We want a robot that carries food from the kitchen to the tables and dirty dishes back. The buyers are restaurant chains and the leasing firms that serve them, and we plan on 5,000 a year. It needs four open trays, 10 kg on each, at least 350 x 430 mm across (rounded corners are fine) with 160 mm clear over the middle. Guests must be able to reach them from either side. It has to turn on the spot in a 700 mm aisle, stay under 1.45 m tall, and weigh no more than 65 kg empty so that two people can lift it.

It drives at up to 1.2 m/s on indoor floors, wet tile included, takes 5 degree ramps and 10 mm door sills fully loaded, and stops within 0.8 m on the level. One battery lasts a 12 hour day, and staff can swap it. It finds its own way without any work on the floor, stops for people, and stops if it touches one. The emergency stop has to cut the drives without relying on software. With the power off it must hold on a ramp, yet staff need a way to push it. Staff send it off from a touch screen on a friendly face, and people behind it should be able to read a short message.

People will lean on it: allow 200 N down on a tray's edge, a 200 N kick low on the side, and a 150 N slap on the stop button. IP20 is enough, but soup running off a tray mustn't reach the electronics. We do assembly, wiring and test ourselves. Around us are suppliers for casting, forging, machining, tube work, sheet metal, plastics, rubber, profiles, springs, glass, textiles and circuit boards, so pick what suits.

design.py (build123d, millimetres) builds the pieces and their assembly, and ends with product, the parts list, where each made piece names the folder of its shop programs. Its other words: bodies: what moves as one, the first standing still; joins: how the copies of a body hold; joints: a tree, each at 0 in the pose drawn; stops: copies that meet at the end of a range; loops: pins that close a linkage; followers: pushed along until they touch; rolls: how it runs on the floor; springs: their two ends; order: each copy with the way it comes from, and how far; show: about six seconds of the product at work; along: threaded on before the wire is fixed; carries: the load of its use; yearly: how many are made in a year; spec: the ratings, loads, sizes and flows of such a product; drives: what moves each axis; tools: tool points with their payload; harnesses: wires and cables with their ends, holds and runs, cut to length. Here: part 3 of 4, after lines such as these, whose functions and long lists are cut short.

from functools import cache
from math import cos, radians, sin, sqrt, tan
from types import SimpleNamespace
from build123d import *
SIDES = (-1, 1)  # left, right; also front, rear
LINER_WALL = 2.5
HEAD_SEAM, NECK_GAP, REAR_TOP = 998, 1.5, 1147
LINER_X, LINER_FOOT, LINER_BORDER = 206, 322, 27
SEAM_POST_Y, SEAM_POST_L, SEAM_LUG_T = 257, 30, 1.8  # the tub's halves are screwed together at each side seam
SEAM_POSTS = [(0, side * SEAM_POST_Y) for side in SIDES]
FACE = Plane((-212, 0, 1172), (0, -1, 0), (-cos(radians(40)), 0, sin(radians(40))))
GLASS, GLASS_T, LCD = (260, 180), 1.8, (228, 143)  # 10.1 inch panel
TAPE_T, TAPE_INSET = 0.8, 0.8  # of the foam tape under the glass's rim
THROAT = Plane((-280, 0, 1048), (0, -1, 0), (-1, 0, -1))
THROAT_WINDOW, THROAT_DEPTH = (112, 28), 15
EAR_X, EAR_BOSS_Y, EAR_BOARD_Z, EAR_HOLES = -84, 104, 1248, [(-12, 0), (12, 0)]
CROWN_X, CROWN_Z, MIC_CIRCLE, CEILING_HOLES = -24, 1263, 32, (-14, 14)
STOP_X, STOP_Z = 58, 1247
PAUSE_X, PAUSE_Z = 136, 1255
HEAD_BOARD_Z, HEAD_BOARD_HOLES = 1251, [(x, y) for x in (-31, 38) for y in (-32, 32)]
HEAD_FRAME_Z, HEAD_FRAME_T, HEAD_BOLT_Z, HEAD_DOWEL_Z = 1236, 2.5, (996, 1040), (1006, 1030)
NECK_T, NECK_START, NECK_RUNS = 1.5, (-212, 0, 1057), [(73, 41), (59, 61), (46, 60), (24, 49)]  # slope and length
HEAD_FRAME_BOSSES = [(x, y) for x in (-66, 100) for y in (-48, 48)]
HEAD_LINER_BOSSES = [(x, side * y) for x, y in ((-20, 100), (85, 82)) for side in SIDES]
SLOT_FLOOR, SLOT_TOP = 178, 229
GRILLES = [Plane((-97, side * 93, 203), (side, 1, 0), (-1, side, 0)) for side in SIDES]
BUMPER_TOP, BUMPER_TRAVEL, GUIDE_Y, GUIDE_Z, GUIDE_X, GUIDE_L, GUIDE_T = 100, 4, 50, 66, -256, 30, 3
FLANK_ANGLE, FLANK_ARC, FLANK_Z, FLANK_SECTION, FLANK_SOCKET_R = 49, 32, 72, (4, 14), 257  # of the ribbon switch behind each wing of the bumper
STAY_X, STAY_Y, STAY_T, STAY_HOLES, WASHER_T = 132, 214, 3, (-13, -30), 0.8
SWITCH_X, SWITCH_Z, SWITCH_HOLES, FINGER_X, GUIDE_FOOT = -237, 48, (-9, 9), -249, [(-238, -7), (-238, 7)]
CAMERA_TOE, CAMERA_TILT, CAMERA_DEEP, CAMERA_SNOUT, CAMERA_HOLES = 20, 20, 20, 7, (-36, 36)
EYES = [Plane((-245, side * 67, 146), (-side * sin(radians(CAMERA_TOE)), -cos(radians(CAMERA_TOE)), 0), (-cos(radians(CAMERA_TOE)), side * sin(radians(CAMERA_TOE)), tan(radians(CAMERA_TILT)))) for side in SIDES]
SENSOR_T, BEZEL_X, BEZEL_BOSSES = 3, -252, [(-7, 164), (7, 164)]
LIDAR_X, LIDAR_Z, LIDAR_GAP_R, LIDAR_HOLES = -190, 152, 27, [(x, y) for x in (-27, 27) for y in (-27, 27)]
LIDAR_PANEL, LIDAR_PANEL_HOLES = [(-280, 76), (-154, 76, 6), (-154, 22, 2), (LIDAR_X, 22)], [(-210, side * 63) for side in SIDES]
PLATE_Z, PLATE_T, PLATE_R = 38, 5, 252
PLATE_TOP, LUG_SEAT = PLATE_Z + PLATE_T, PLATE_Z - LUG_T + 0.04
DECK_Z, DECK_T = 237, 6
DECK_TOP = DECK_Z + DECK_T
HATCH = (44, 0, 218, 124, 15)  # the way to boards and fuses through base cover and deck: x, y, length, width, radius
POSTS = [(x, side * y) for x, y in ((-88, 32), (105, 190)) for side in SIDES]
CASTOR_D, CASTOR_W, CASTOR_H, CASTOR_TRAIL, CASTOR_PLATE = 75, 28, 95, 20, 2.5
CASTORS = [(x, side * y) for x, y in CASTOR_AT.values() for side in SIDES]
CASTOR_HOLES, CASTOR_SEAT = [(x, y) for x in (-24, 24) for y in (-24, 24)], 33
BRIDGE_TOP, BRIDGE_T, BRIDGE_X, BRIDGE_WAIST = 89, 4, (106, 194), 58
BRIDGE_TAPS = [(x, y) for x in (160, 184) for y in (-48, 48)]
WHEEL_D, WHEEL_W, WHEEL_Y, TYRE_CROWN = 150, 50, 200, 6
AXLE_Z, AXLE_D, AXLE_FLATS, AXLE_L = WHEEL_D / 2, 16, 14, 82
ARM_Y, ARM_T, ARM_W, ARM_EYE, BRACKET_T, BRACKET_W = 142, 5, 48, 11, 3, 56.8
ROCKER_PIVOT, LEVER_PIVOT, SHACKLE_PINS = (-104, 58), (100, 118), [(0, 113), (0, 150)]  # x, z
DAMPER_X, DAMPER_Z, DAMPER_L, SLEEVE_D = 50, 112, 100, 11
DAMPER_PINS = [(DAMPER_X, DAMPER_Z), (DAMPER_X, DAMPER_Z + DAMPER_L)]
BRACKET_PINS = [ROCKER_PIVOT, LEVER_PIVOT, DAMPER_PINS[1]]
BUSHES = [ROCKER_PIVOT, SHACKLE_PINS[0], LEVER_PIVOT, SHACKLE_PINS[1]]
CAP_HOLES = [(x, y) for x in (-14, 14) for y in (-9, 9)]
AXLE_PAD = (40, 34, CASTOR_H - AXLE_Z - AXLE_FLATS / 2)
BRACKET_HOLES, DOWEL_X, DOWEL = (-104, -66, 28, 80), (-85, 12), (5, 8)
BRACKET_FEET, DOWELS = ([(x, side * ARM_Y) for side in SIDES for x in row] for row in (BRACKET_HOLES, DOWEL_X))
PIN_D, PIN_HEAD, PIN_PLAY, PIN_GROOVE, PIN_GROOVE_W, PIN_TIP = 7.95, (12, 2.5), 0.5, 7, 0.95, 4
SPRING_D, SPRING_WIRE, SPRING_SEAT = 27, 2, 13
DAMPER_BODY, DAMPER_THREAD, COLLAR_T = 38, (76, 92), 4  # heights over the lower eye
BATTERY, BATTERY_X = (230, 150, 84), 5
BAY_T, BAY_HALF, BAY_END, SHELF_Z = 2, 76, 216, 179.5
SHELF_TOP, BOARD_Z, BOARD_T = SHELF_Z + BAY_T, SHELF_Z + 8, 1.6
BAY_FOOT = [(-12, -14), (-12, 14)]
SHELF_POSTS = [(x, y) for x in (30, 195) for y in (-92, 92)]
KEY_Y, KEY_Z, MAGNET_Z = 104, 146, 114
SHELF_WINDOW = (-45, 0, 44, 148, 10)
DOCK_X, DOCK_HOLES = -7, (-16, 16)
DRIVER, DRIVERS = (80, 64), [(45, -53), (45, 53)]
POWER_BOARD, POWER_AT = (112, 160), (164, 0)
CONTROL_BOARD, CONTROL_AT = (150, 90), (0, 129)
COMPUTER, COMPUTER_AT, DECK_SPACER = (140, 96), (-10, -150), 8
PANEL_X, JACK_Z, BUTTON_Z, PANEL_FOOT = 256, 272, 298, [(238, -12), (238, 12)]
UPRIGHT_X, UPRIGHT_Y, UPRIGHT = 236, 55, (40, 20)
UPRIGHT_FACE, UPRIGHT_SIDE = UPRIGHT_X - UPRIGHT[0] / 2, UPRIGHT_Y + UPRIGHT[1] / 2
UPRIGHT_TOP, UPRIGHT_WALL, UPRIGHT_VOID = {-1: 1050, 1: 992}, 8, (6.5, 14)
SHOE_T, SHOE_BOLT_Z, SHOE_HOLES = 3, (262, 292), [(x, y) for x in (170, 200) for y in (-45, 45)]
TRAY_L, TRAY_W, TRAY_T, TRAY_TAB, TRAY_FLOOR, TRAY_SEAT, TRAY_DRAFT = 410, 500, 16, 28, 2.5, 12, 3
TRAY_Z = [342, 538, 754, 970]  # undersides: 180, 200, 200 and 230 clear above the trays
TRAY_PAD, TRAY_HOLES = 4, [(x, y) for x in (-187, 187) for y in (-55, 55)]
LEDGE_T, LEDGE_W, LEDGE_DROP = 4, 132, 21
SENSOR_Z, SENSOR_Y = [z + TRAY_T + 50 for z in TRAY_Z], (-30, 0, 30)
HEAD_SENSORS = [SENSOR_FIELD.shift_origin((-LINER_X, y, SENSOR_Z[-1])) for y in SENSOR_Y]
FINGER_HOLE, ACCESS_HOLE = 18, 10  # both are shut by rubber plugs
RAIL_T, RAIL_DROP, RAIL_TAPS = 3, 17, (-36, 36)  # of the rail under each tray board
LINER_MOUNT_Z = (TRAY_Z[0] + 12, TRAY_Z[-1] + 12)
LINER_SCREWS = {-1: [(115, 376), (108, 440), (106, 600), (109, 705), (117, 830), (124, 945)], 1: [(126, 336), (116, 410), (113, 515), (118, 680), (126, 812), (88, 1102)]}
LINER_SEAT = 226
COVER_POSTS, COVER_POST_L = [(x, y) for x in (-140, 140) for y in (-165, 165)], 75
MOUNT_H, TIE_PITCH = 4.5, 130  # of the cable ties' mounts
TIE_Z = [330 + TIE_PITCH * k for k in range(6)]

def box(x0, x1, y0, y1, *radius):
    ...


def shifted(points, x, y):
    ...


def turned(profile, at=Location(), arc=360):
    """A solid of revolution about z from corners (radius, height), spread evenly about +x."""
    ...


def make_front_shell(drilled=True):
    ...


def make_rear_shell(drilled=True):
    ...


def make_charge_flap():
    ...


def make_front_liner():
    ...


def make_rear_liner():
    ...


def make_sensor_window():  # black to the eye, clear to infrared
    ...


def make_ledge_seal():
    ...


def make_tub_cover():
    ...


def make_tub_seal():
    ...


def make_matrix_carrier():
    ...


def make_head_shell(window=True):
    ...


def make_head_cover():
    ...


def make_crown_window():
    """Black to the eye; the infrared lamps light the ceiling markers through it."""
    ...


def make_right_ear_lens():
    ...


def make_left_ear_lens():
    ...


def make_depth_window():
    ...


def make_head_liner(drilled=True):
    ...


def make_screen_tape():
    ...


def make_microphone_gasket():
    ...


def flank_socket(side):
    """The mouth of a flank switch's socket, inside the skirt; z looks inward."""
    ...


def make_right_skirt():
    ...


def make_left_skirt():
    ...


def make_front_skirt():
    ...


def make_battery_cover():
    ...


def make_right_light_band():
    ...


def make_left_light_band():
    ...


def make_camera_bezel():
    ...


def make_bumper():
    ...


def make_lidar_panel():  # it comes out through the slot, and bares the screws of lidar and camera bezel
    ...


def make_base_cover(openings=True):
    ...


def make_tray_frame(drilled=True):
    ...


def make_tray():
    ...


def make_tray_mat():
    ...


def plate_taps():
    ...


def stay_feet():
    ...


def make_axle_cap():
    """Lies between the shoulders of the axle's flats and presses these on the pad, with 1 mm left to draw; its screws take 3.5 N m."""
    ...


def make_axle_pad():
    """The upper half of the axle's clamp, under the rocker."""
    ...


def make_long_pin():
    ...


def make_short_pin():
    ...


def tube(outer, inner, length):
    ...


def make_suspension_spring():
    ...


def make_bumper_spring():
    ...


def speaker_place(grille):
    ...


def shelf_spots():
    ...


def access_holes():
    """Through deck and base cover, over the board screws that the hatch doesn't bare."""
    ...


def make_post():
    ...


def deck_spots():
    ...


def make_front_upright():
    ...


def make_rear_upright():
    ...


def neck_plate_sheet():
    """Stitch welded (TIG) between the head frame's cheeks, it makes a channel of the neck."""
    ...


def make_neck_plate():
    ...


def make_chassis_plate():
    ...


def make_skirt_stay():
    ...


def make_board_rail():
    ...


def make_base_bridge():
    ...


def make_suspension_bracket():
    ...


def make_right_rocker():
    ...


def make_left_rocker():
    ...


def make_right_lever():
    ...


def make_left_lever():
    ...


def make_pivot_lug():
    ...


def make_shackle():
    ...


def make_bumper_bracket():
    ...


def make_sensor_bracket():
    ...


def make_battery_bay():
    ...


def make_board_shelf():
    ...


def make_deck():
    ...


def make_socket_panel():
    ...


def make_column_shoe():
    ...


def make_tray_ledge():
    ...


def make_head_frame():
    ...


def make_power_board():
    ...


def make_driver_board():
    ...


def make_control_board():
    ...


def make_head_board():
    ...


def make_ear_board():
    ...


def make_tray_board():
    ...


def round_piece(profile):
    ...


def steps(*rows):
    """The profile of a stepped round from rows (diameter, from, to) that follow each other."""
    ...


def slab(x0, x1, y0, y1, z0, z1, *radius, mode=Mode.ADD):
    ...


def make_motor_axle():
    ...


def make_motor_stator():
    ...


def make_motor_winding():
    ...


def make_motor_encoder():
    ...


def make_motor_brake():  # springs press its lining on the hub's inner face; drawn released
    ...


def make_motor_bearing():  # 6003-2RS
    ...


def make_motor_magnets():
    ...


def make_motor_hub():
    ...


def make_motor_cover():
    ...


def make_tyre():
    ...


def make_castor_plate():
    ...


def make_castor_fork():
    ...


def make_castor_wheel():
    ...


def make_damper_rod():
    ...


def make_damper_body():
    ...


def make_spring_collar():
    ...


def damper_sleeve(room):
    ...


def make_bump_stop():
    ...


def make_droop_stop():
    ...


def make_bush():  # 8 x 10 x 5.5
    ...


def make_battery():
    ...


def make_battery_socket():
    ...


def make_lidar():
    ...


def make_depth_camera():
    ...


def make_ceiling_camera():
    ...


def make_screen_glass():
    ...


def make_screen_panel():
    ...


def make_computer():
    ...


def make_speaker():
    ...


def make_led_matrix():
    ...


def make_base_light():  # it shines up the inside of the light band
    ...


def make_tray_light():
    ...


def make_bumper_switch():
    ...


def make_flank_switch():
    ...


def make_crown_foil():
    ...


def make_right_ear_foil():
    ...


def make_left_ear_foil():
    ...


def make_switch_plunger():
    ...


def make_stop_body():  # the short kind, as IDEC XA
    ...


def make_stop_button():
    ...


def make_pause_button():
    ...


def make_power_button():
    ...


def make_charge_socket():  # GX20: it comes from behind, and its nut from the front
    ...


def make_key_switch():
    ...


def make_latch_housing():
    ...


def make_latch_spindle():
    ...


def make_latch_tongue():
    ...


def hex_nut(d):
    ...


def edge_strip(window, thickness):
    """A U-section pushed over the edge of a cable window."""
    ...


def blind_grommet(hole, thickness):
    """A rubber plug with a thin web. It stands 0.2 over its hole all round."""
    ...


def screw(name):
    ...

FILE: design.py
@cache
def standoff(d, length):
    """Hexagon standoff with a stud below and a tapped hole above."""
    with BuildPart() as piece:
        with BuildSketch():
            RegularPolygon(0.75 * d + 0.5, 6, major_radius=False)
        extrude(amount=length)
        add(turned(steps((d, -2 * d, 0))))
        with Locations((0, 0, length)):
            Hole(d / 2, 2 * d)
    return piece.part


@cache
def make_clinch_standoff():
    return tube(4.2, 3, 8)


@cache
def clinch_nut(d):
    shank, body, high = {3: (4.2, 6.3, 1.5), 4: (5.4, 7.9, 2)}[d]
    return round_piece([(d / 2, -0.9), (shank / 2, -0.9), (shank / 2, 0), (body / 2, 0), (body / 2, high), (d / 2, high)])


@cache
def make_castor_stud():
    return round_piece([(0, 0), (3, 0), (3, 15.4), (2.4, 16), (0, 16)])


@cache
def lock_nut():
    with BuildPart() as nut:
        add(hex_nut(6))
        add(turned([(3, 5.2), (4.7, 5.2), (4, 7), (3, 7)]))
    return nut.part

@cache
def make_dowel():
    with BuildPart() as dowel:
        Cylinder(DOWEL[0] / 2, DOWEL[1], align=(Align.CENTER, Align.CENTER, Align.MIN))
        chamfer(dowel.edges().filter_by(GeomType.CIRCLE), 0.5)
    return dowel.part


@cache
def make_washer():
    return tube(9, 4.3, WASHER_T)


@cache
def make_insert():
    return round_piece(box(2.5, 3, -10, 0))


@cache
def make_guide_screw():
    return round_piece(steps((5, -GUIDE_L - 9.5, -GUIDE_L), (6, -GUIDE_L, 0), (10, 0, 4.5)))


@cache
def make_e_clip():
    with BuildPart() as clip:
        add(tube(14, PIN_GROOVE, 0.9))
        slab(0, 8, -2.9, 2.9, 0, 1, mode=Mode.SUBTRACT)
    return clip.part


@cache
def make_tie_mount():
    with BuildPart() as mount:
        slab(-9.5, 9.5, -9.5, 9.5, 0, 1.5, 2)
        slab(-4.5, 4.5, -3, 3, 1.5, MOUNT_H)
        slab(-2, 2, -3, 3, 1.5, 3.2, mode=Mode.SUBTRACT)
    return mount.part


@cache
def make_magnet():
    return round_piece(steps((10, 0, 3)))


# ---------------------------------------------------------------- Where the copies stand

UP, DOWN, FORE, AFT = (0, 0, 1), (0, 0, -1), (-1, 0, 0), (1, 0, 0)
HAND = {-1: "left", 1: "right"}


def spot(at, way=UP):
    return Location(Plane(at, z_dir=way))


def level(points, z, way=UP):
    return [spot((x, y, z), way) for x, y in points]


def on_pins(spots, grip, clip=False):
    """The heads of the suspension's pins, which look outward, or the clips at their other ends."""
    heads = [Location(Plane((x, side * (ARM_Y + grip / 2), z), DOWN, (0, side, 0))) for side in SIDES for x, z in spots]
    return [at * Pos(0, 0, -clip * (grip + PIN_PLAY + PIN_GROOVE_W - 0.02)) for at in heads]


LONG_PINS, SHORT_PINS = (BRACKET_PINS + SHACKLE_PINS, BRACKET_W), (DAMPER_PINS[:1], ARM_W)
ENDS = [Rot(0, 0, 180), Location()]
ARMS = [Pos(0, side * ARM_Y) for side in SIDES]
MOTORS = [Pos(0, side * WHEEL_Y, AXLE_Z) * Rot(-90 * side, 0, 0) for side in SIDES]
DAMPERS = [arm * Pos(DAMPER_X, 0, DAMPER_Z) for arm in ARMS]
NECK = Pos(NECK_START) * Rot(0, -NECK_RUNS[0][0], 0)
NECK_TIE = Plane(NECK * neck_plate_sheet().panels[2].at * Pos(44, 12, NECK_T))
TRAYS = [Pos(0, 0, z) for z in TRAY_Z]
CAMERAS = [Location(plane) for plane in (*EYES, THROAT.offset(2 - THROAT_DEPTH))]
TRAY_BOARDS = [Location(Plane((-UPRIGHT_FACE, 0, z), (0, -1, 0), FORE)) for z in SENSOR_Z]
EAR_BOARDS = [Location((EAR_X, side * EAR_BOSS_Y, EAR_BOARD_Z - BOARD_T), 90 - 90 * side) for side in SIDES]
STOP, PAUSE = Pos(STOP_X, 0, STOP_Z), Pos(PAUSE_X, 0, PAUSE_Z)
LATCH, KEY = (Location(Plane((BAY_END, side * KEY_Y, KEY_Z), UP, AFT)) for side in SIDES)
JACK, BUTTON = spot((PANEL_X, 0, JACK_Z), AFT), spot((PANEL_X, 0, BUTTON_Z), AFT)
BEHIND_SHEET, BEHIND_COVER = spot((0, 0, -BAY_T), DOWN), spot((0, 0, -LINER_WALL), DOWN)
LEFT, RIGHT, UPRIGHT_INSIDE = (0, -1, 0), (0, 1, 0), UPRIGHT_Y - UPRIGHT[1] / 2
CASTOR_STUDS = [p for at in CASTORS for p in shifted(CASTOR_HOLES, *at)]
MAGNETS = [  # the cover that carries it, and its place
    *(("Battery cover-1", spot((BAY_END, side * KEY_Y, MAGNET_Z), AFT)) for side in SIDES),
    *((f"{hand.title()} skirt-1", spot((end * STAY_X, side * STAY_Y, MAGNET_Z), (0, side, 0))) for side, hand in HAND.items() for end in SIDES),
    ("Front skirt-1", spot((BEZEL_X, 0, MAGNET_Z), FORE)),
]
MOUNTS = {  # of cable ties: the copy that carries it, its place, the way it faces and the way the cable runs
    "floor": ("Chassis plate-1", (-160, 0, PLATE_TOP), UP, AFT),
    "under shelf": ("Board shelf-1", (-92, 0, SHELF_Z), DOWN, AFT),
    "speakers": ("Board shelf-1", (-80, 0, SHELF_TOP), UP, RIGHT),
    "battery": ("Board shelf-1", (50, 0, SHELF_TOP), UP, AFT),
    **{f"{hand} brake": ("Board shelf-1", (56, side * 92, SHELF_TOP), UP, AFT) for side, hand in HAND.items()},
    **{f"{hand} light": ("Board shelf-1", (176, side * 92, SHELF_TOP), UP, RIGHT) for side, hand in HAND.items()},
    **{f"{hand} camera": ("Base bridge-1", (-122, side * 19, BRIDGE_TOP), UP, AFT) for side, hand in HAND.items()},
    **{f"{hand} flank": ("Board shelf-1", (-66, side * 87, SHELF_Z), DOWN, RIGHT) for side, hand in HAND.items()},
    "head deck": ("Deck-1", (-140, -45, DECK_TOP), UP, (-1, 1, 0)),
    "stop deck": ("Deck-1", (-105, 15, DECK_TOP), UP, LEFT),
    "tray deck": ("Deck-1", (-140, 45, DECK_TOP), UP, (-1, -1, 0)),
    "rear deck": ("Deck-1", (146, 78, DECK_TOP), UP, LEFT),
    "head shoe": ("Column shoe-1", (-185, -22, DECK_TOP + SHOE_T), UP, FORE),
    "charge": ("Column shoe-2", (170, 0, DECK_TOP + SHOE_T), UP, FORE),
    **{f"front {k}": ("Front upright-1", (-UPRIGHT_X - 8, -UPRIGHT_INSIDE, z), RIGHT, UP) for k, z in enumerate(TIE_Z)},
    **{f"tray bus {k}": ("Front upright-2", (-UPRIGHT_X, UPRIGHT_INSIDE, z - 40), LEFT, UP) for k, z in enumerate(TRAY_Z, 1)},
    **{f"rear {k}": ("Rear upright-2", (UPRIGHT_X + 8, UPRIGHT_INSIDE, z), LEFT, UP) for k, z in enumerate(TIE_Z)},
    "nape": ("Neck plate-1", NECK_TIE.origin, NECK_TIE.z_dir, NECK_TIE.y_dir),
    "roof": ("Head frame-1", (-15, -32, HEAD_FRAME_Z - HEAD_FRAME_T), DOWN, AFT),
}
MOUNT_PLANES = {name: Plane(at, along, way) for name, (_, at, way, along) in MOUNTS.items()}

SCREWS = {  # those that go into metal have a locking patch to DIN 267-28
    "Bridge screw": ("ISO7380 M5x10", level(plate_taps()[0], PLATE_TOP + BRIDGE_T)),
    "Skirt screw": ("ISO7380 M4x8", level(plate_taps()[1], LUG_SEAT - WASHER_T, DOWN)),
    "Stay screw": ("ISO7380 M4x8", level(stay_feet(), PLATE_TOP + STAY_T)),
    "Guide foot screw": ("ISO7380 M4x10", level(plate_taps()[2], PLATE_Z, DOWN)),
    "Switch screw": ("ISO4762 M3x14", level(plate_taps()[3], PLATE_TOP + 10)),
    "Suspension screw": ("ISO7380 M5x8", level(BRACKET_FEET, PLATE_TOP + BRACKET_T)),
    "Axle screw": ("ISO4762 M6x35", [at for side in SIDES for at in level(shifted(CAP_HOLES, 0, side * ARM_Y), CASTOR_H + ARM_T)]),
    "Post screw": ("ISO7380 M6x16", level(POSTS, PLATE_Z, DOWN) + level(POSTS, DECK_TOP)),
    "Bracket screw": ("ISO7380 M4x8", level([(-x, y) for x, y in BRIDGE_TAPS], BRIDGE_TOP + SENSOR_T)),
    "Bay screw": ("ISO7380 M4x6", level(BRIDGE_TAPS, BRIDGE_TOP + BAY_T) + level(BAY_FOOT, PLATE_TOP + BAY_T)),
    "Camera screw": ("ISO7045 M3x16", [at * Pos(x, 0, -CAMERA_SNOUT) for at in CAMERAS[:2] for x in CAMERA_HOLES]),
    "Bezel screw": ("TAPPING 3.5x13", [spot((BEZEL_X + SENSOR_T, y, z), AFT) for y, z in BEZEL_BOSSES]),
    "Lidar screw": ("ISO4762 M3x8", level(shifted(LIDAR_HOLES, LIDAR_X, 0), LIDAR_Z + 4)),
    "Socket screw": ("ISO7380 M4x8", level([(DOCK_X, y) for y in DOCK_HOLES], SHELF_TOP) + level(PANEL_FOOT, DECK_TOP + BAY_T)),
    "Speaker screw": ("ISO7045 M3x8", level(shelf_spots()[1], SHELF_TOP + 4)),
    "Base board screw": ("ISO7045 M3x6", level(shelf_spots()[0], BOARD_Z + BOARD_T)),
    "Base cover screw": ("ISO7380 M4x8", level(SHELF_POSTS, SLOT_TOP)),
    "Lidar panel screw": ("TAPPING 3.5x9.5", level(LIDAR_PANEL_HOLES, SLOT_FLOOR)),
    "Seam screw": ("ISO7380 M4x10", level(SEAM_POSTS, DECK_TOP + SEAM_POST_L + 2 * SEAM_LUG_T)),
    "Deck board screw": ("ISO7045 M3x6", level(deck_spots()[1], DECK_TOP + DECK_SPACER + BOARD_T)),
    "Shoe screw": ("ISO7380 M5x10", level(deck_spots()[0], DECK_TOP + SHOE_T)),
    "Upright screw": ("ISO7380 M6x16", [spot((end * UPRIGHT_X, side * (UPRIGHT_SIDE + SHOE_T), z), (0, side, 0)) for end in SIDES for side in SIDES for z in SHOE_BOLT_Z]),
    "Ledge screw": ("ISO7380 M5x12", [spot((end * (UPRIGHT_FACE - LEDGE_T), side * UPRIGHT_Y, z - LEDGE_DROP), (-end, 0, 0)) for end in SIDES for z in TRAY_Z for side in SIDES]),
    "Head frame screw": ("ISO7380 M6x16", [spot((-UPRIGHT_X, side * (UPRIGHT_SIDE + HEAD_FRAME_T), z), (0, side, 0)) for side in SIDES for z in HEAD_BOLT_Z]),
    "Rail screw": ("ISO7380 M4x10", [spot((RAIL_T - UPRIGHT_FACE, side * UPRIGHT_Y, z - RAIL_DROP), AFT) for z in SENSOR_Z for side in SIDES]),
    "Tray board screw": ("ISO7045 M3x5", [at * Pos(x, -RAIL_DROP, BOARD_T) for at in TRAY_BOARDS for x in RAIL_TAPS]),
    "Carrier screw": ("ISO7380 M4x10", level([(UPRIGHT_X, side * UPRIGHT_Y) for side in SIDES], UPRIGHT_TOP[1] + LINER_WALL)),
    "Tub cover screw": ("ISO7380 M4x10", level(COVER_POSTS, LINER_FOOT)),
    "Liner screw": ("ISO7380 M4x10", [spot((end * (UPRIGHT_FACE - LINER_WALL), side * UPRIGHT_Y, z), (-end, 0, 0)) for end in SIDES for z in LINER_MOUNT_Z for side in SIDES]),
    "Tray screw": ("ISO7380 M4x8", [at for z in TRAY_Z for at in level(TRAY_HOLES, z + TRAY_PAD)]),
    "Shell screw": ("TAPPING 3.5x9.5", [spot((end * (LINER_SEAT - LINER_WALL), side * y, z), (-end, 0, 0)) for end in SIDES for y, z in LINER_SCREWS[end] for side in SIDES]),
    "Ceiling camera screw": ("ISO7045 M3x6", level([(CROWN_X, y) for y in CEILING_HOLES], HEAD_FRAME_Z)),
    "Head board screw": ("TAPPING 2.9x8", level(shifted(HEAD_BOARD_HOLES, CROWN_X, 0), HEAD_BOARD_Z - BOARD_T, DOWN) + [at * hole for at in EAR_BOARDS for hole in level(EAR_HOLES, 0, DOWN)]),
    "Throat screw": ("TAPPING 2.9x19", [CAMERAS[2] * spot((x, 0, -CAMERA_DEEP), DOWN) for x in CAMERA_HOLES]),
    "Head screw": ("TAPPING 3.5x13", level(HEAD_FRAME_BOSSES, HEAD_FRAME_Z - HEAD_FRAME_T, DOWN) + level(HEAD_LINER_BOSSES, HEAD_FRAME_Z - LINER_WALL, DOWN)),
}


def screws(name):
    size, places = SCREWS[name]
    return [at * screw(size) for at in places]


def each(places, piece):
    return [at * piece for at in places]


if __name__ == "__main__":
    assembly = Compound(children=[
        Location() * make_chassis_plate(),  # Chassis plate-1
        *each(ENDS, make_base_bridge()),  # Base bridge
        *[Pos(x, y) * make_castor_plate() for x, y in CASTORS],  # Castor plate
        *[Pos(x, y) * make_castor_fork() for x, y in CASTORS],  # Castor fork
        *[spot((x + CASTOR_TRAIL, y, CASTOR_D / 2), (0, 1, 0)) * make_castor_wheel() for x, y in CASTORS],  # Castor wheel
        *each(level(CASTOR_STUDS, CASTOR_H + ARM_T, DOWN), make_castor_stud()),  # Castor stud
        *each(level(CASTOR_STUDS, CASTOR_H - CASTOR_PLATE, DOWN), lock_nut()),  # Castor nut
        *each(ARMS, make_suspension_bracket()),  # Suspension bracket
        *each(level(DOWELS, PLATE_Z), make_dowel()),  # Dowel
        ARMS[0] * make_left_rocker(),  # Left rocker-1
        ARMS[1] * make_right_rocker(),  # Right rocker-1
        *each(ARMS, make_pivot_lug()),  # Pivot lug
        ARMS[0] * make_left_lever(),  # Left lever-1
        ARMS[1] * make_right_lever(),  # Right lever-1
        *each(ARMS, make_shackle()),  # Shackle
        *[arm * Pos(0, 0, AXLE_Z) * make_axle_cap() for arm in ARMS],  # Axle cap
        *[arm * Pos(0, 0, CASTOR_H - AXLE_PAD[2] / 2) * make_axle_pad() for arm in ARMS],  # Axle pad
        *[arm * spot((x, side * ARM_W / 2, z), (0, side, 0)) * make_bush() for arm in ARMS for x, z in BUSHES for side in SIDES],  # Bush
        *each(on_pins(*LONG_PINS), make_long_pin()),  # Long pin
        *each(on_pins(*SHORT_PINS), make_short_pin()),  # Short pin
        *each(on_pins(*LONG_PINS, clip=True) + on_pins(*SHORT_PINS, clip=True), make_e_clip()),  # Pin clip
        *each(DAMPERS, make_damper_rod()),  # Damper rod
        *each(DAMPERS, make_damper_body()),  # Damper body
        *[at * Pos(0, 0, DAMPER_L - SPRING_SEAT) * make_spring_collar() for at in DAMPERS],  # Spring collar
        *[at * spot((0, 0, DAMPER_L), RIGHT) * damper_sleeve(BRACKET_W - 2 * BRACKET_T) for at in DAMPERS],  # Damper sleeve
        *[at * spot((0, 0, 0), RIGHT) * damper_sleeve(ARM_W - 2 * ARM_T) for at in DAMPERS],  # Rod sleeve
        *each(DAMPERS, make_bump_stop()),  # Bump stop
        *[at * Pos(0, 0, SPRING_SEAT) * make_suspension_spring() for at in DAMPERS],  # Suspension spring
        *[arm * Pos(DAMPER_X, 0, PLATE_TOP) * make_droop_stop() for arm in ARMS],  # Droop stop
        *each(MOTORS, make_motor_axle()),  # Motor axle
        *each(MOTORS, make_motor_stator()),  # Motor stator
        *each(MOTORS, make_motor_winding()),  # Motor winding
        *each(MOTORS, make_motor_encoder()),  # Motor encoder
        *each(MOTORS, make_motor_brake()),  # Motor brake
        *[at * Pos(0, 0, z) * make_motor_bearing() for at in MOTORS for z in (-18, 17)],  # Motor bearing
        *each(MOTORS, make_motor_magnets()),  # Motor magnets
        *each(MOTORS, make_motor_hub()),  # Motor hub
        *each(MOTORS, make_motor_cover()),  # Motor cover
        *each(MOTORS, make_tyre()),  # Tyre
        *[Pos(0, side * GUIDE_Y) * make_bumper_bracket() for side in SIDES],  # Bumper bracket
        Location() * make_bumper(),  # Bumper-1
        *[spot((GUIDE_X, side * GUIDE_Y, GUIDE_Z), AFT) * make_insert() for side in SIDES],  # Bumper insert
        *[spot((GUIDE_X, side * GUIDE_Y, GUIDE_Z), AFT) * make_bumper_spring() for side in SIDES],  # Bumper spring
        *[spot((GUIDE_X + GUIDE_L, side * GUIDE_Y, GUIDE_Z), AFT) * make_guide_screw() for side in SIDES],  # Guide screw
        Pos(SWITCH_X, 0, PLATE_TOP) * make_bumper_switch(),  # Bumper switch-1
        spot((FINGER_X, 0, SWITCH_Z), AFT) * make_switch_plunger(),  # Switch plunger-1
        *[Rot(0, 0, 180 - side * FLANK_ANGLE) * make_flank_switch() for side in SIDES],  # Flank switch
        Location() * make_sensor_bracket(),  # Sensor bracket-1
        *each(level(shifted(LIDAR_HOLES, LIDAR_X, 0), BRIDGE_TOP + SENSOR_T), standoff(3, LIDAR_Z - BRIDGE_TOP - SENSOR_T)),  # Lidar standoff
        Pos(LIDAR_X, 0, LIDAR_Z) * make_lidar(),  # Lidar-1
        *each(CAMERAS, make_depth_camera()),  # Depth camera
        Location() * make_camera_bezel(),  # Camera bezel-1
        Location() * make_battery_bay(),  # Battery bay-1
        Pos(BATTERY_X, 0, BRIDGE_TOP + BAY_T) * make_battery(),  # Battery-1
        Pos(DOCK_X, 0, SHELF_Z) * make_battery_socket(),  # Battery socket-1
        KEY * make_key_switch(),  # Key switch-1
        KEY * BEHIND_SHEET * hex_nut(19),  # Key switch nut-1
        LATCH * make_latch_housing(),  # Latch housing-1
        LATCH * make_latch_spindle(),  # Latch spindle-1
        LATCH * make_latch_tongue(),  # Latch tongue-1
        LATCH * BEHIND_SHEET * hex_nut(22),  # Latch nut-1
        *each(level(SHELF_POSTS, SHELF_Z - BAY_T, DOWN), clinch_nut(4)),  # Bay nut
        Location() * make_board_shelf(),  # Board shelf-1
        *each(level(shelf_spots()[0], SHELF_Z), make_clinch_standoff()),  # Clinch standoff
        *each(level(shelf_spots()[1], SHELF_Z, DOWN), clinch_nut(3)),  # Speaker nut
        Pos(*SHELF_WINDOW[:2], SHELF_Z) * edge_strip(SHELF_WINDOW, BAY_T),  # Shelf grommet-1
        *[Pos(*at, BOARD_Z) * make_driver_board() for at in DRIVERS],  # Driver board
        Pos(*POWER_AT, BOARD_Z) * make_power_board(),  # Power board-1
        *each(map(speaker_place, GRILLES), make_speaker()),  # Speaker
        *each(level(SHELF_POSTS, SHELF_TOP), standoff(4, SLOT_TOP - LINER_WALL - SHELF_TOP)),  # Shelf standoff
        *each(level(POSTS, PLATE_TOP), make_post()),  # Post
        Location() * make_front_skirt(),  # Front skirt-1
        Location() * make_left_skirt(),  # Left skirt-1
        Location() * make_right_skirt(),  # Right skirt-1
        *each(ENDS, make_base_light()),  # Base light
        Location() * make_battery_cover(),  # Battery cover-1
        *[at * make_magnet() for _, at in MAGNETS],  # Magnet
        *[side * Pos(end * STAY_X, STAY_Y) * make_skirt_stay() for side in ENDS for end in SIDES],  # Skirt stay
        *each(level(plate_taps()[1], LUG_SEAT, DOWN), make_washer()),  # Skirt washer
        Location() * make_left_light_band(),  # Left light band-1
        Location() * make_right_light_band(),  # Right light band-1
        Location() * make_base_cover(),  # Base cover-1
        Location() * make_lidar_panel(),  # Lidar panel-1
        Location() * make_deck(),  # Deck-1
        Pos(*HATCH[:2], DECK_Z) * edge_strip(HATCH, DECK_T),  # Deck grommet-1
        *each(level(access_holes(), DECK_TOP, DOWN), blind_grommet(ACCESS_HOLE, DECK_T)),  # Deck plug
        *each(level(deck_spots()[1], DECK_TOP), standoff(3, DECK_SPACER)),  # Deck standoff
        Pos(*CONTROL_AT, DECK_TOP + DECK_SPACER) * make_control_board(),  # Control board-1
        Pos(*COMPUTER_AT, DECK_TOP + DECK_SPACER) * make_computer(),  # Computer-1
        Location() * make_socket_panel(),  # Socket panel-1
        JACK * make_charge_socket(),  # Charge socket-1
        JACK * hex_nut(20),  # Charge socket nut-1
        BUTTON * make_power_button(),  # Power button-1
        *each((BUTTON * BEHIND_SHEET, STOP * BEHIND_COVER), hex_nut(16)),  # Panel nut
        *each(level(COVER_POSTS, DECK_TOP), standoff(4, COVER_POST_L)),  # Tub standoff
        Location() * make_tub_cover(),  # Tub cover-1
        Location() * make_tub_seal(),  # Tub seal-1
        *each(level(SEAM_POSTS, DECK_TOP), standoff(4, SEAM_POST_L)),  # Seam standoff
        *each(ENDS, make_column_shoe()),  # Column shoe
        *[Pos(-UPRIGHT_X, side * UPRIGHT_Y, DECK_TOP) * make_front_upright() for side in SIDES],  # Front upright
        *[Pos(UPRIGHT_X, side * UPRIGHT_Y, DECK_TOP) * make_rear_upright() for side in SIDES],  # Rear upright
        *[end * tray * make_tray_ledge() for end in ENDS for tray in TRAYS],  # Tray ledge
        *[at * Pos(0, -RAIL_DROP, -RAIL_T) * make_board_rail() for at in TRAY_BOARDS],  # Board rail
        *each(TRAY_BOARDS, make_tray_board()),  # Tray board
        *each(TRAYS, make_tray_frame()),  # Tray frame
        *[tray * Pos(x, y) * blind_grommet(FINGER_HOLE, TRAY_FLOOR) for tray in TRAYS for x, y in COVER_POSTS],  # Tray plug
        *[tray * end * make_tray_light() for tray in TRAYS for end in ENDS],  # Tray light
        *each(TRAYS, make_tray()),  # Tray
        *each(TRAYS, make_tray_mat()),  # Tray mat
        Location() * make_matrix_carrier(),  # Matrix carrier-1
        Location() * make_led_matrix(),  # LED matrix-1
        Location() * make_front_liner(),  # Front liner-1
        Location() * make_rear_liner(),  # Rear liner-1
        *[Location(Plane((end * LINER_X, 0, z), (0, -end, 0), (-end, 0, 0))) * make_ledge_seal() for end in SIDES for z in TRAY_Z],  # Ledge seal
        *each([spot((-LINER_X, y, z), AFT) for z in SENSOR_Z[:-1] for y in SENSOR_Y] + [Location(at) for at in HEAD_SENSORS], make_sensor_window()),  # Sensor window
        Location() * make_front_shell(),  # Front shell-1
        Location() * make_rear_shell(),  # Rear shell-1
        Location() * make_charge_flap(),  # Charge flap-1
        Location() * make_head_frame(),  # Head frame-1
        *[spot((-UPRIGHT_X, side * (UPRIGHT_SIDE + HEAD_FRAME_T), z), (0, -side, 0)) * make_dowel() for side in SIDES for z in HEAD_DOWEL_Z],  # Head dowel
        NECK * make_neck_plate(),  # Neck plate-1
        Pos(CROWN_X, 0, HEAD_FRAME_Z - HEAD_FRAME_T) * make_ceiling_camera(),  # Ceiling camera-1
        Location() * make_head_cover(),  # Head cover-1
        Location() * make_head_shell(),  # Head shell-1
        Location() * make_head_liner(),  # Head liner-1
        Location() * make_depth_window(),  # Depth window-1
        Location() * make_left_ear_lens(),  # Left ear lens-1
        Location() * make_right_ear_lens(),  # Right ear lens-1
        Pos(CROWN_X, 0, CROWN_Z) * make_crown_window(),  # Crown window-1
        Location() * make_crown_foil(),  # Crown foil-1
        Location() * make_left_ear_foil(),  # Left ear foil-1
        Location() * make_right_ear_foil(),  # Right ear foil-1
        Location(FACE.offset(-GLASS_T - TAPE_T)) * make_screen_tape(),  # Screen tape-1
        Location(FACE) * make_screen_glass(),  # Screen glass-1
        Location(FACE) * make_screen_panel(),  # Screen panel-1
        Pos(CROWN_X, 0, HEAD_BOARD_Z) * Rot(180, 0, 0) * make_head_board(),  # Head board-1
        Pos(CROWN_X, 0, HEAD_BOARD_Z) * make_microphone_gasket(),  # Microphone gasket-1
        *each(EAR_BOARDS, make_ear_board()),  # Ear board
        STOP * make_stop_body(),  # Stop body-1
        STOP * make_stop_button(),  # Stop button-1
        PAUSE * make_pause_button(),  # Pause button-1
        PAUSE * BEHIND_COVER * hex_nut(12),  # Pause button nut-1
        *each(map(Location, MOUNT_PLANES.values()), make_tie_mount()),  # Tie mount
        *screws("Bridge screw"),  # Bridge screw
        *screws("Skirt screw"),  # Skirt screw
        *screws("Stay screw"),  # Stay screw
        *screws("Guide foot screw"),  # Guide foot screw
        *screws("Switch screw"),  # Switch screw
        *screws("Suspension screw"),  # Suspension screw
        *screws("Axle screw"),  # Axle screw
        *screws("Post screw"),  # Post screw
        *screws("Bracket screw"),  # Bracket screw
        *screws("Bay screw"),  # Bay screw
        *screws("Camera screw"),  # Camera screw
        *screws("Bezel screw"),  # Bezel screw
        *screws("Lidar screw"),  # Lidar screw
        *screws("Socket screw"),  # Socket screw
        *screws("Speaker screw"),  # Speaker screw
        *screws("Base board screw"),  # Base board screw
        *screws("Base cover screw"),  # Base cover screw
        *screws("Lidar panel screw"),  # Lidar panel screw
        *screws("Seam screw"),  # Seam screw
        *screws("Deck board screw"),  # Deck board screw
        *screws("Shoe screw"),  # Shoe screw
        *screws("Upright screw"),  # Upright screw
        *screws("Ledge screw"),  # Ledge screw
        *screws("Head frame screw"),  # Head frame screw
        *screws("Rail screw"),  # Rail screw
        *screws("Tray board screw"),  # Tray board screw
        *screws("Carrier screw"),  # Carrier screw
        *screws("Tub cover screw"),  # Tub cover screw
        *screws("Liner screw"),  # Liner screw
        *screws("Tray screw"),  # Tray screw
        *screws("Shell screw"),  # Shell screw
        *screws("Ceiling camera screw"),  # Ceiling camera screw
        *screws("Head board screw"),  # Head board screw
        *screws("Throat screw"),  # Throat screw
        *screws("Head screw"),  # Head screw
    ])


# ---------------------------------------------------------------- The product

STEEL, SHEET_STEEL, SHEET_ALUMINIUM, PROFILE = "mild steel S235", "steel DC01", "aluminium 5052-H32", "aluminium 6063-T6"
STRONG_STEEL = "structural steel S355"
MADE = {
    ("ABS", "white paint"): ["Front shell", "Rear shell", "Head shell", "Front skirt", "Left skirt", "Right skirt", "Battery cover", "Bumper"],
    ("ABS", "black plastic"): ["Front liner", "Rear liner", "Head liner", "Head cover", "Depth window", "Tub cover", "Base cover", "Lidar panel", "Matrix carrier", "Tray"],
    ("ABS", "#70747a paint"): ["Camera bezel"],
    ("PC", "#a4aaad plastic"): ["Left light band", "Right light band"],
    ("PC", "#38b8e8 plastic"): ["Left ear lens", "Right ear lens"],
    ("PC", "#140a12 plastic"): ["Crown window", "Sensor window"],
    ("TPE", "white plastic"): ["Charge flap"],
    ("silicone", "#3c4042 rubber"): ["Tray mat"],
    ("foam", "black rubber"): ["Microphone gasket", "Ledge seal", "Screen tape"],
    ("aluminium A380", "black paint"): ["Tray frame"],
    (STEEL, "zinc steel"): ["Chassis plate", "Base bridge"],
    (SHEET_STEEL, "zinc steel"): ["Pivot lug", "Shackle", "Neck plate", "Bumper bracket", "Sensor bracket", "Battery bay", "Board shelf", "Socket panel", "Column shoe", "Skirt stay", "Board rail"],
    (STRONG_STEEL, "zinc steel"): ["Head frame", "Suspension bracket", "Left rocker", "Right rocker", "Left lever", "Right lever"],
    (SHEET_STEEL, "black paint"): ["Tray ledge"],
    (SHEET_ALUMINIUM, "aluminium"): ["Deck"],
    (PROFILE, "aluminium"): ["Front upright", "Rear upright"],
    ("aluminium 6061-T6", "aluminium"): ["Post", "Axle cap", "Axle pad"],
    ("cold-heading steel C10C", "zinc steel"): ["Long pin", "Short pin"],
    ("spring steel", "blackened steel"): ["Suspension spring", "Bumper spring"],
    ("FR4", "green"): ["Power board", "Driver board", "Control board", "Head board", "Ear board", "Tray board"],
}


def unit(name, parts, *threads):
    """A bought unit: {piece: (material, finish, grams)}; threads (male, d, pitch, from, to) are on its first piece."""
    pieces = {piece: {"bought": name, "material": material, "finish": finish, "grams": grams} for piece, (material, finish, grams) in parts.items()}
    if threads:
        next(iter(pieces.values()))["threads"] = [dict(zip(("male", "d", "pitch", "from", "to"), thread)) for thread in threads]
    return pieces


def thread(male, d, z0, z1, y=0):
    return male, d, {3: 0.5, 4: 0.7, 5: 0.8, 22: 1.5}.get(d, 1), (0, y, z0), (0, y, z1)


BLACK, BRIGHT, BRASS = ("ABS", "black plastic"), ("steel", "zinc steel"), ("brass", "brass")
BOUGHT = {
    **unit("brushless servo hub motor 150 x 50, 24 V 150 W, 3.5 N m, 1024-line encoder and Hall sensors, spring-applied brake 4.5 N m, 24 V, held off by 1.5 W", {
        "Motor axle": (*BRIGHT, 160), "Motor stator": ("steel", "blackened steel", 900), "Motor winding": ("copper", "copper", 420), "Motor encoder": ("FR4", "green", 15), "Motor bearing": (*BRIGHT, 39),
        "Motor brake": (*BRIGHT, 230), "Motor magnets": (*BRIGHT, 390), "Motor hub": ("aluminium", "black paint", 340), "Motor cover": ("aluminium", "black paint", 130), "Tyre": ("rubber", "black rubber", 240)}),
    **unit("swivel castor, top plate 60 x 60, 75 x 28 polyurethane, 60 kg", {"Castor plate": (*BRIGHT, 150), "Castor fork": (*BRIGHT, 155), "Castor wheel": ("PA6", "grey plastic", 105)}),
    **unit("hydraulic damper, 100 eye to eye, 26 stroke, threaded body, with lower spring seat and bump rubber",
           {"Damper body": ("aluminium", "black paint", 70), "Damper rod": (*BRIGHT, 60), "Bump stop": ("rubber", "black rubber", 3)}, thread(True, 22, *DAMPER_THREAD)),
    **unit("self-locking slotted ring nut M22x1.5, 31 x 4", {"Spring collar": ("aluminium", "black paint", 4)}, thread(False, 22, 0, COLLAR_T)),
    **unit("steel eye sleeve 8 x 11 x 50.2, PTFE lined", {"Damper sleeve": (*BRIGHT, 17)}),
    **unit("steel eye sleeve 8 x 11 x 37.4, PTFE lined", {"Rod sleeve": (*BRIGHT, 13)}),
    **unit("rubber buffer 15 x 40, stud M4 x 8", {"Droop stop": ("rubber", "black rubber", 11)}, thread(True, 4, 0, -8)),

    **unit("flanged plain bush 8 x 10 x 5.5, flange 15, plastic", {"Bush": ("PA6", "dark grey plastic", 0.4)}),
    **unit("lithium-ion battery pack 7S 25.2 V 25.6 Ah in a plastic case, with protection board, fuse, thermistor and gauge", {"Battery": (*BLACK, 4600)}),
    **unit("blind-mate battery socket 40 A with leads, its tapered nose floats 1.5 each way", {"Battery socket": ("PA6", "black plastic", 45)}, *(thread(False, 4, 0, -9, y) for y in DOCK_HOLES)),
    **unit("2D lidar 360 degrees, 25 m, 5 V 2 W", {"Lidar": (*BLACK, 190)}),
    **unit("depth camera, USB-C, 5 V 2 W", {"Depth camera": ("aluminium", "black paint", 60)}),
    **unit("infrared marker camera, USB, 5 V 1 W", {"Ceiling camera": (*BLACK, 25)}, *(thread(False, 3, 0, -6, y) for y in CEILING_HOLES)),
    **unit("10.1 inch touch screen with bonded cover glass, USB-C, 5 V 4 W", {"Screen glass": ("glass", "#08080a plastic", 70), "Screen panel": ("glass", "#141a30 plastic", 420)}),
    **unit("Android computer with heat sink, fan, Wi-Fi and 4G, 12 V 12 W", {"Computer": ("aluminium", "dark grey paint", 320)}),
    **unit("enclosed loudspeaker 8 ohm 10 W", {"Speaker": (*BLACK, 95)}),
    **unit("flexible LED matrix 245 x 64, white, 5 V 3 W, self-adhesive", {"LED matrix": ("FR4", "black plastic", 70)}),
    **unit("side-emitting addressable RGB LED strip 10 x 3 x 370, 5 V 1.5 W, self-adhesive", {"Base light": ("silicone", "white plastic", 14)}),
    **unit("LED light strip 8 x 2.5 x 295, 12 V 1 W, self-adhesive", {"Tray light": ("silicone", "white plastic", 8)}),
    **unit("plunger microswitch with leads, 5 mm overtravel, 1 A", {"Bumper switch": (*BLACK, 6), "Switch plunger": ("acetal (POM)", "red plastic", 0.2)}),
    **unit("ribbon switch 14 x 4 x 148, 5 N, 1 A, self-adhesive, with a socket at its back", {"Flank switch": ("PVC", "black plastic", 11)}),
    **unit("self-adhesive touch electrode foil 60 x 30 with leads", {"Crown foil": ("PET", "copper", 1)}),
    **{piece: data for hand in HAND.values() for piece, data in unit(f"self-adhesive touch electrode foil 32 x 18 with leads, {hand}", {f"{hand.title()} ear foil": ("PET", "copper", 0.4)}).items()},
    **unit("self-adhesive closed-cell EPDM foam strip 5 x 3, cut to 1600", {"Tub seal": ("foam", "black rubber", 4)}),
    **unit("shoulder screw 6 x 30, M5", {"Guide screw": ("steel", "blackened steel", 10.4)}, thread(True, 5, -GUIDE_L, -GUIDE_L - 9.5)),
    **unit("emergency stop button 16 mm, short body, 30 mm head, twist release, 2 NC 3 A", {"Stop body": ("PA6", "black plastic", 10), "Stop button": ("PA6", "red plastic", 6)}, thread(True, 16, 0, -10)),
    **unit("push button 12 mm, momentary, 1 A", {"Pause button": ("steel", "dark grey paint", 8)}, thread(True, 12, 0, -8)),
    **unit("push button 16 mm, momentary, 2 A", {"Power button": (*BRIGHT, 14)}, thread(True, 16, 0, -10)),
    **unit("GX20 panel socket, 3 poles, 10 A", {"Charge socket": (*BRIGHT, 20)}, thread(True, 20, -BAY_T, 11)),
    **unit("quarter-turn latch M22 x 18, slotted insert, tongue 35 x 4, sprung detent at both ends", {"Latch housing": (*BRIGHT, 30), "Latch spindle": (*BRIGHT, 20), "Latch tongue": (*BRIGHT, 25)}, thread(True, 22, 0, -17)),
    **unit("rubber grommet strip for 2 mm sheet, cut to 367", {"Shelf grommet": ("rubber", "black rubber", 5)}),
    **unit("rubber grommet strip for 6 mm sheet, cut to 658", {"Deck grommet": ("rubber", "black rubber", 11)}),
    **unit("blind grommet, EPDM, for a 10 mm hole in 6 mm sheet", {"Deck plug": ("rubber", "black rubber", 0.6)}),
    **unit("membrane grommet, silicone, for an 18 mm hole in 2.5 mm sheet", {"Tray plug": ("silicone", "black rubber", 0.8)}),
    **unit("key switch 19 mm, two poles, on-off-on, 2 A", {"Key switch": (*BRIGHT, 40)}, thread(True, 19, 0, -10)),
    **unit("self-adhesive cable tie mount 19 x 19", {"Tie mount": ("PA6", "white plastic", 0.8)}),
    **unit("panel nut M12x1", {"Pause button nut": (*BRASS, 1)}, thread(False, 12, 0, 2)),
    **unit("panel nut M16x1", {"Panel nut": (*BRASS, 3)}, thread(False, 16, 0, 2.5)),
    **unit("panel nut M19x1", {"Key switch nut": (*BRASS, 3)}, thread(False, 19, 0, 3)),
    **unit("panel nut M20x1", {"Charge socket nut": (*BRASS, 2)}, thread(False, 20, 0, 2)),
    **unit("panel nut M22x1.5", {"Latch nut": (*BRASS, 6)}, thread(False, 22, 0, 3)),
    **unit("hexagon standoff M3 x 8, male-female", {"Deck standoff": (*BRASS, 2)}, thread(True, 3, 0, -6), thread(False, 3, 8, 2)),
    **unit("hexagon standoff M3 x 60, male-female", {"Lidar standoff": (*BRASS, 13)}, thread(True, 3, 0, -6), thread(False, 3, 60, 54)),
    **unit("hexagon standoff M4 x 30, male-female", {"Seam standoff": (*BRASS, 11)}, thread(True, 4, 0, -8), thread(False, 4, 30, 22)),
    **unit("hexagon standoff M4 x 45, male-female", {"Shelf standoff": (*BRASS, 16)}, thread(True, 4, 0, -8), thread(False, 4, 45, 37)),
    **unit("hexagon standoff M4 x 75, male-female", {"Tub standoff": (*BRASS, 27)}, thread(True, 4, 0, -8), thread(False, 4, 75, 67)),
    **{piece: {"bought": size} for piece, size in (("Pin clip", "DIN6799 7"), ("Clinch standoff", "STANDOFF M3x8"), ("Bumper insert", "INSERT M5x10"), ("Magnet", "MAGNET 10x3"), ("Skirt washer", "ISO7089 M4"),
                                                   ("Castor stud", "STUD M6x16"), ("Castor nut", "ISO7040 M6"), ("Dowel", "ISO2338 5x8"), ("Head dowel", "ISO2338 5x8"), ("Bay nut", "CLINCH M4"), ("Speaker nut", "CLINCH M3"))},
    **{piece: {"bought": size} for piece, (size, _) in SCREWS.items()},
}


def copies(piece, first=1, last=None):
    return [f"{piece}-{k}" for k in range(first, (last or len(SCREWS[piece][1])) + 1)]


def share(piece, k, count):
    """The k-th lot of so many copies."""
    return copies(piece, count * (k - 1) + 1, count * k)


def put(names, way=UP, travel=40):
    return {"put": [names] if isinstance(names, str) else names, "from": way, "travel": travel}


def group(name, first, *rest):
    return {"group": name, "steps": [{"put": [first] if isinstance(first, str) else first}, *rest]}


def mounts(*carriers, facing=None):
    return [f"Tie mount-{k}" for k, (on, _, way, _) in enumerate(MOUNTS.values(), 1) if on in carriers and (not facing or way == facing)]


def magnets(cover):
    return [f"Magnet-{k}" for k, (on, _) in enumerate(MAGNETS, 1) if on == cover]


def hinge(name, on, at, axis, **more):
    return {"name": name, "type": "hinge", "on": on, "moves": name, "at": at, "axis": axis, **more}


def slide(name, on, at, axis, low, high, **more):
    return {**hinge(name, on, at, axis, **more), "type": "slide", "range": [low, high]}


def on_arm(pin_at, side):
    return pin_at[0], side * ARM_Y, pin_at[1]


def stator(k):
    return [f"Motor {part}-{k}" for part in ("axle", "stator", "winding", "encoder", "brake")] + share("Motor bearing", k, 2)


def rotor(k):
    return [f"Motor {part}-{k}" for part in ("magnets", "hub", "cover")] + [f"Tyre-{k}"]


def castor_fixings(n):
    return [f"Castor plate-{n}", *share("Castor stud", n, 4), *share("Castor nut", n, 4)]


def arm_steps(bushes, n):
    """A rocker or lever takes its bushes and the n-th castor."""
    return [put(bushes[::2], LEFT, 10), put(bushes[1::2], RIGHT, 10), put(share("Castor stud", n, 4)),
            put([f"Castor {part}-{n}" for part in ("plate", "fork", "wheel")], DOWN, 60),
            *({"put": share("Castor nut", n, 4)[k::2], "path": [(0, 0, -12), (0, side * 6, 0), (0, 0, -90)]} for k, side in enumerate(SIDES))]


def suspension_steps(k, side):
    """The motor goes in before its clamp is closed."""
    out, hand = (0, side, 0), HAND[side].title()
    rocker_pin, lever_pin, top, *shackle_pins = share("Long pin", k, 5)
    return [
        group(f"rocker {k}", f"{hand} rocker-1", put(f"Pivot lug-{k}", DOWN), *arm_steps(share("Bush", 2 * k - 1, 4), k)),
        group(f"lever {k}", f"{hand} lever-1", *arm_steps(share("Bush", 2 * k, 4), k + 2)),
        group(f"strut {k}", [f"Damper rod-{k}", f"Bump stop-{k}", f"Damper body-{k}"], put(f"Suspension spring-{k}", UP, 100), put(f"Spring collar-{k}", UP, 30), put([f"Damper sleeve-{k}", f"Rod sleeve-{k}"], out, 50)),
        put(f"@rocker {k}", UP, 240), put(rocker_pin, out, 100), put(f"@lever {k}", UP, 240), put(lever_pin, out, 100),
        put(f"Shackle-{k}", UP, 130), put(shackle_pins, out, 100),
        put(f"@strut {k}", UP, 130), put([top, f"Short pin-{k}"], out, 100), {"put": [*share("Pin clip", k, 5), f"Pin clip-{10 + k}"], "path": [(0, 0, 14), (0, -side * 6, 0), (0, 0, 170)]},
        put(stator(k) + rotor(k), out, 140), {"put": [f"Axle pad-{k}"], "path": [(-28, 0, 0), (0, 0, -10), (0, -side * 60, 0)]},
        {"put": [f"Axle cap-{k}"], "path": [(0, 0, -2), (0, -side * 60, 0), (0, 0, 170)]}, put(share("Axle screw", k, 4), UP, 140),
    ]


def skirt_steps(k, side):
    """The skirts go on the finished base, and so come off it again once the bumper is off."""
    out, skirt = (0, side, 0), f"{HAND[side].title()} skirt-1"
    return [group(f"skirt {k}", skirt, put([f"Base light-{k}", *magnets(skirt)], (0, -side, 0)), put(f"Flank switch-{k}", -flank_socket(side).z_dir), put(f"{HAND[side].title()} light band-1")), put(f"@skirt {k}", out, 280)]


def column_steps(k, end, name, *more):
    inward = (-end, 0, 0)
    ties = [put(mounts(f"{name} upright-{n}"), (0, -side, 0), 20) for n, side in PAIR if mounts(f"{name} upright-{n}")]
    bolts = [put(share("Upright screw", 2 * k - 1 + n, 2), (0, side, 0)) for n, side in enumerate(SIDES)]
    return [group(f"column {k}", copies(f"{name} upright", 1, 2), *ties, put(share("Tray ledge", k, 4), inward), put(share("Ledge screw", k, 8), inward), *more), put(f"@column {k}", UP, 90), *bolts]


def tray_steps(k):
    lights = [put(f"Tray light-{2 * k - 1 + n}", (0, side, 0)) for n, side in enumerate(SIDES)]
    return [group(f"shelf {k}", f"Tray frame-{k}", *lights), {"put": [f"@shelf {k}"], "path": [(0, 0, 10), (0, -520, 0)]}, put(share("Tray screw", k, 4))]


PAIR = list(enumerate(SIDES, 1))
FOUR = range(1, 5)
FOILS = ["Crown foil-1", "Left ear foil-1", "Right ear foil-1"]
CORNERS = ["front left", "front right", "rear left", "rear right"]
CASTOR_ARMS = ["left rocker", "right rocker", "left lever", "right lever"]
ORDER = [
    {"put": ["Chassis plate-1"]}, put(mounts("Chassis plate-1")),
    put(copies("Dowel", 1, 4)), put(copies("Suspension bracket", 1, 2)), put(copies("Suspension screw") + copies("Droop stop", 1, 2), UP, 180),
    *(step for k, side in PAIR for step in suspension_steps(k, side)),
    put(["Bumper switch-1", "Switch plunger-1"]), put(copies("Switch screw")),
    put(copies("Skirt stay", 1, 4), UP, 90), put(copies("Stay screw"), UP, 90),
    put(copies("Base bridge", 1, 2), UP, 200), put(copies("Bridge screw")), put(mounts("Base bridge-1"), UP, 80),
    group("sensors", "Sensor bracket-1", *(step for k, eye in enumerate(EYES, 1) for step in (put(f"Depth camera-{k}", eye.z_dir), put(share("Camera screw", k, 2), eye.z_dir))),
          put("Camera bezel-1", FORE, 70), put(copies("Bezel screw"), AFT), put(copies("Lidar standoff", 1, 4)), put("Lidar-1"), put(copies("Lidar screw"))),
    put("@sensors", UP, 120), put(copies("Bracket screw")),
    group("bay", "Battery bay-1", put(copies("Bay nut", 1, 4), DOWN, 10), put("Key switch-1", AFT), put("Key switch nut-1", FORE),
          put(["Latch housing-1", "Latch spindle-1"], AFT), put("Latch nut-1", FORE), {"put": ["Latch tongue-1"], "path": [(-1, 0, 0), (0, -50, 0)]}),
    put("@bay", UP, 160), put(copies("Bay screw")),
    put(copies("Post", 1, 4), UP, 160), put(copies("Post screw", 1, 4), DOWN),
    group("boards", "Board shelf-1", put(copies("Clinch standoff", 1, 12) + copies("Speaker nut", 1, 4), DOWN), put("Shelf grommet-1"),
          put("Battery socket-1", DOWN), put(copies("Socket screw", 1, 2)), put(copies("Speaker", 1, 2)), put(copies("Speaker screw")),
          *(put(mounts("Board shelf-1", facing=way), way) for way in (DOWN, UP)), put(["Power board-1", *copies("Driver board", 1, 2)]), put(copies("Base board screw"))),
    put("@boards", UP, 100), put(copies("Shelf standoff", 1, 4)),
    put("Base cover-1", UP, 80), put(copies("Base cover screw")), put("Lidar panel-1", UP, 60), put(copies("Lidar panel screw")),
    put("Deck-1"), put(["Deck grommet-1", *copies("Deck plug", 1, len(access_holes()))]), put(copies("Post screw", 5)), put(copies("Deck standoff", 1, 8)), put(["Control board-1", "Computer-1"]), put(copies("Deck board screw")),
    put("Socket panel-1"), put(copies("Socket screw", 3)), put("Charge socket-1", FORE), put(["Charge socket nut-1", "Power button-1"], AFT), put("Panel nut-1", FORE),
    put(copies("Column shoe", 1, 2), UP, 80), put(copies("Shoe screw"), UP, 80), put(mounts("Deck-1", "Column shoe-1", "Column shoe-2"), UP, 80),
    *column_steps(1, -1, "Front", put(copies("Board rail", 1, 4), AFT), put(copies("Rail screw"), AFT),
                  *({"put": [f"Tray board-{k}"], "path": [(-10, 0, 0), (0, 0, lift), (-40, 0, 0)]} for k, lift in zip(FOUR, (22, 22, -22, 22))), put(copies("Tray board screw"), FORE, 50)),
    group("matrix", "Matrix carrier-1", put("LED matrix-1", AFT)),
    *column_steps(2, 1, "Rear", put("@matrix"), put(copies("Carrier screw"))),
    group("gallows", "Head frame-1", put("Neck plate-1", (1, 0, -1), 60), put(mounts("Neck plate-1"), NECK_TIE.z_dir), put(["Ceiling camera-1", *mounts("Head frame-1")], DOWN), put(copies("Ceiling camera screw"))), put("@gallows", UP, 60),
    *(put(share(name, k, 2), (0, side, 0)) for name in ("Head dowel", "Head frame screw") for k, side in PAIR),
    group("throat", "Depth window-1", put("Depth camera-3", -THROAT.z_dir), put(copies("Throat screw"), -THROAT.z_dir)),
    group("head", "Head cover-1", put(["Left ear lens-1", "Right ear lens-1", "Crown window-1"]), put(FOILS, DOWN), put("Screen tape-1"), put(["Screen glass-1", "Screen panel-1"], FACE.z_dir),
          put(["Stop body-1", "Stop button-1"]), put("Pause button-1"), put(["Panel nut-2", "Pause button nut-1"], DOWN),
          put("Microphone gasket-1", DOWN), put(["Head board-1", *copies("Ear board", 1, 2)], DOWN), put(copies("Head board screw"), DOWN), put("Head shell-1", (1, 0, -1), 100), put("@throat", THROAT.z_dir, 60)),
    put("@head", UP, 270), put(copies("Head screw", 1, 4), DOWN),
    *(step for (k, end), name in zip(PAIR, ("Front", "Rear")) for step in ({"put": [f"{name} liner-1"], "path": [(-end * 100, 0, 0), (0, -440, 0)]}, put(share("Liner screw", k, 4), (-end, 0, 0)))),
    put(copies("Ledge seal", 1, 4) + copies("Sensor window", 1, 9), AFT), put(copies("Ledge seal", 5, 8), FORE),
    put(copies("Tub standoff", 1, 4) + copies("Seam standoff", 1, 2)),
    *(step for k in FOUR for step in tray_steps(k)),
    put("Front shell-1", FORE, 300), put("Rear shell-1", AFT, 300), put(copies("Seam screw")), put("Charge flap-1", AFT),
    *({"put": [name for name, at in zip(copies("Shell screw"), SCREWS["Shell screw"][1]) if end * at.position.X > 0 < side * at.position.Y], "path": [(-end * 40, 0, 0), (0, side * 200, 0)]}
      for end in SIDES for side in SIDES),
    group("tub cover", "Tub cover-1", put("Tub seal-1", DOWN)), {"put": ["@tub cover"], "path": [(0, 0, 15), (0, -540, 0)]}, put(copies("Tub cover screw"), UP, 60),
    {"put": ["Head liner-1"], "turn": {"at": (-LINER_X, 0, HEAD_SEAM), "axis": RIGHT, "angle": 10}, "path": [(40, 0, 0), (0, -420, 0)]}, put(copies("Head screw", 5), DOWN),
    put(copies("Sensor window", 10, 12), HEAD_SENSORS[0].z_dir), put(copies("Tray plug", 1, 16), DOWN, 12), put(copies("Tray", 1, 4)), put(copies("Tray mat", 1, 4)),
    *(step for k, side in PAIR for step in skirt_steps(k, side)),
    group("front skirt", "Front skirt-1", put(magnets("Front skirt-1"), AFT)),
    group("bumper", "Bumper-1", put(copies("Bumper insert", 1, 2), AFT), put("@front skirt", AFT, 200), put(copies("Bumper spring", 1, 2), AFT), put(copies("Bumper bracket", 1, 2), AFT), put(copies("Guide screw", 1, 2), AFT)),
    put("@bumper", FORE, 200), put(copies("Guide foot screw"), DOWN, 20), put(copies("Skirt washer", 1, 6), DOWN, 20), put(copies("Skirt screw"), DOWN, 20),
    {**put("Battery-1", AFT, 280), "aside": {"Latch tongue-1": (0, -12, 0)}},  # the tongue is turned aside, not pushed
    group("door", "Battery cover-1", put(magnets("Battery cover-1"), FORE)), put("@door", AFT, 70),
]


# ---------------------------------------------------------------- Wiring
# Rails
#   VBAT    battery, 25.2 V, 20 A fuse; the charge socket feeds it through an ideal diode and a 10 A fuse
#   +24V    behind the main relay: with the key on, the power button closes it and the control board holds it or lets go;
#           switched off, no converter, coil or drive is fed
#   VMOTOR  behind two 30 A stop relays in series, the second bridged by a precharge resistor; each contact of the stop
#           button opens one coil, and the charger's plug, which bridges PILOT to GND, keeps the second open
#   BRAKE   holds the motors' spring brakes off, beside the second stop relay's coil: the stop button, a blown fuse or a dead
#           battery lets them close. The key's third position feeds the brakes alone, for pushing the robot by hand
#   VLEFT, VRIGHT  VMOTOR behind a 10 A fuse for each drive, which takes 6 A (12 A for seconds)
#   VLOGIC  25.2 V, 4 A fuse, to the converters of power board and control board
#   VDRIVER VLOGIC behind a 1 A fuse; if a driver falls silent or reports no VMOTOR, the control board lets the brakes close
#   +12V    3 A on the power board for the computer and its USB units; 3 A on the control board for trays and amplifier
#   +5V     3 A on the power board for the base lights; 3 A on the control board for lidar, matrix and logic
# Users
#   each hub motor with its encoder and Hall sensors: its driver board, by the motor lead; the drivers are on the CAN bus
#     and work out the windings' heat from the current, without the motors' thermistor wires
#   lidar, bumper and flank switches, speakers, matrix, power and stop button: control board
#   screen, three depth cameras, ceiling camera, head board: computer, by USB
#   ears, crown foil, marker lamps and pause button: head board; each ear's foil: its ear board
#   tray sensors and lights: tray boards, chained on the tray bus

COLOURS = {"GND": "black", "CANH": "yellow", "CANL": "green", "U": "yellow", "V": "green", "W": "blue"}
SIGNAL_COLOURS = ["brown", "orange", "white", "blue", "violet", "grey", "pink", "white", "brown", "orange"]


def plug(board, ref, k=1, **more):
    return {"board": f"{board} board-{k}", "ref": ref, **more}


def socket(on, by, at, out, row):
    return {"on": on, "by": by, "at": tuple(at), "out": tuple(out), "row": tuple(row)}


def lead(on, at, out):
    return {"on": on, "by": "lead", "at": tuple(at), "out": tuple(out)}


def inline(by, at, out, row, mates):
    return {"by": by, "at": tuple(at), "out": tuple(out), "row": tuple(row), "mates": mates}


def tied(name, bundle, **more):
    plane = MOUNT_PLANES[name]
    return {name: {"tie": f"Tie mount-{list(MOUNTS).index(name) + 1}", "at": tuple(plane.offset(MOUNT_H + bundle / 2).origin), "along": tuple(plane.x_dir), **more}}
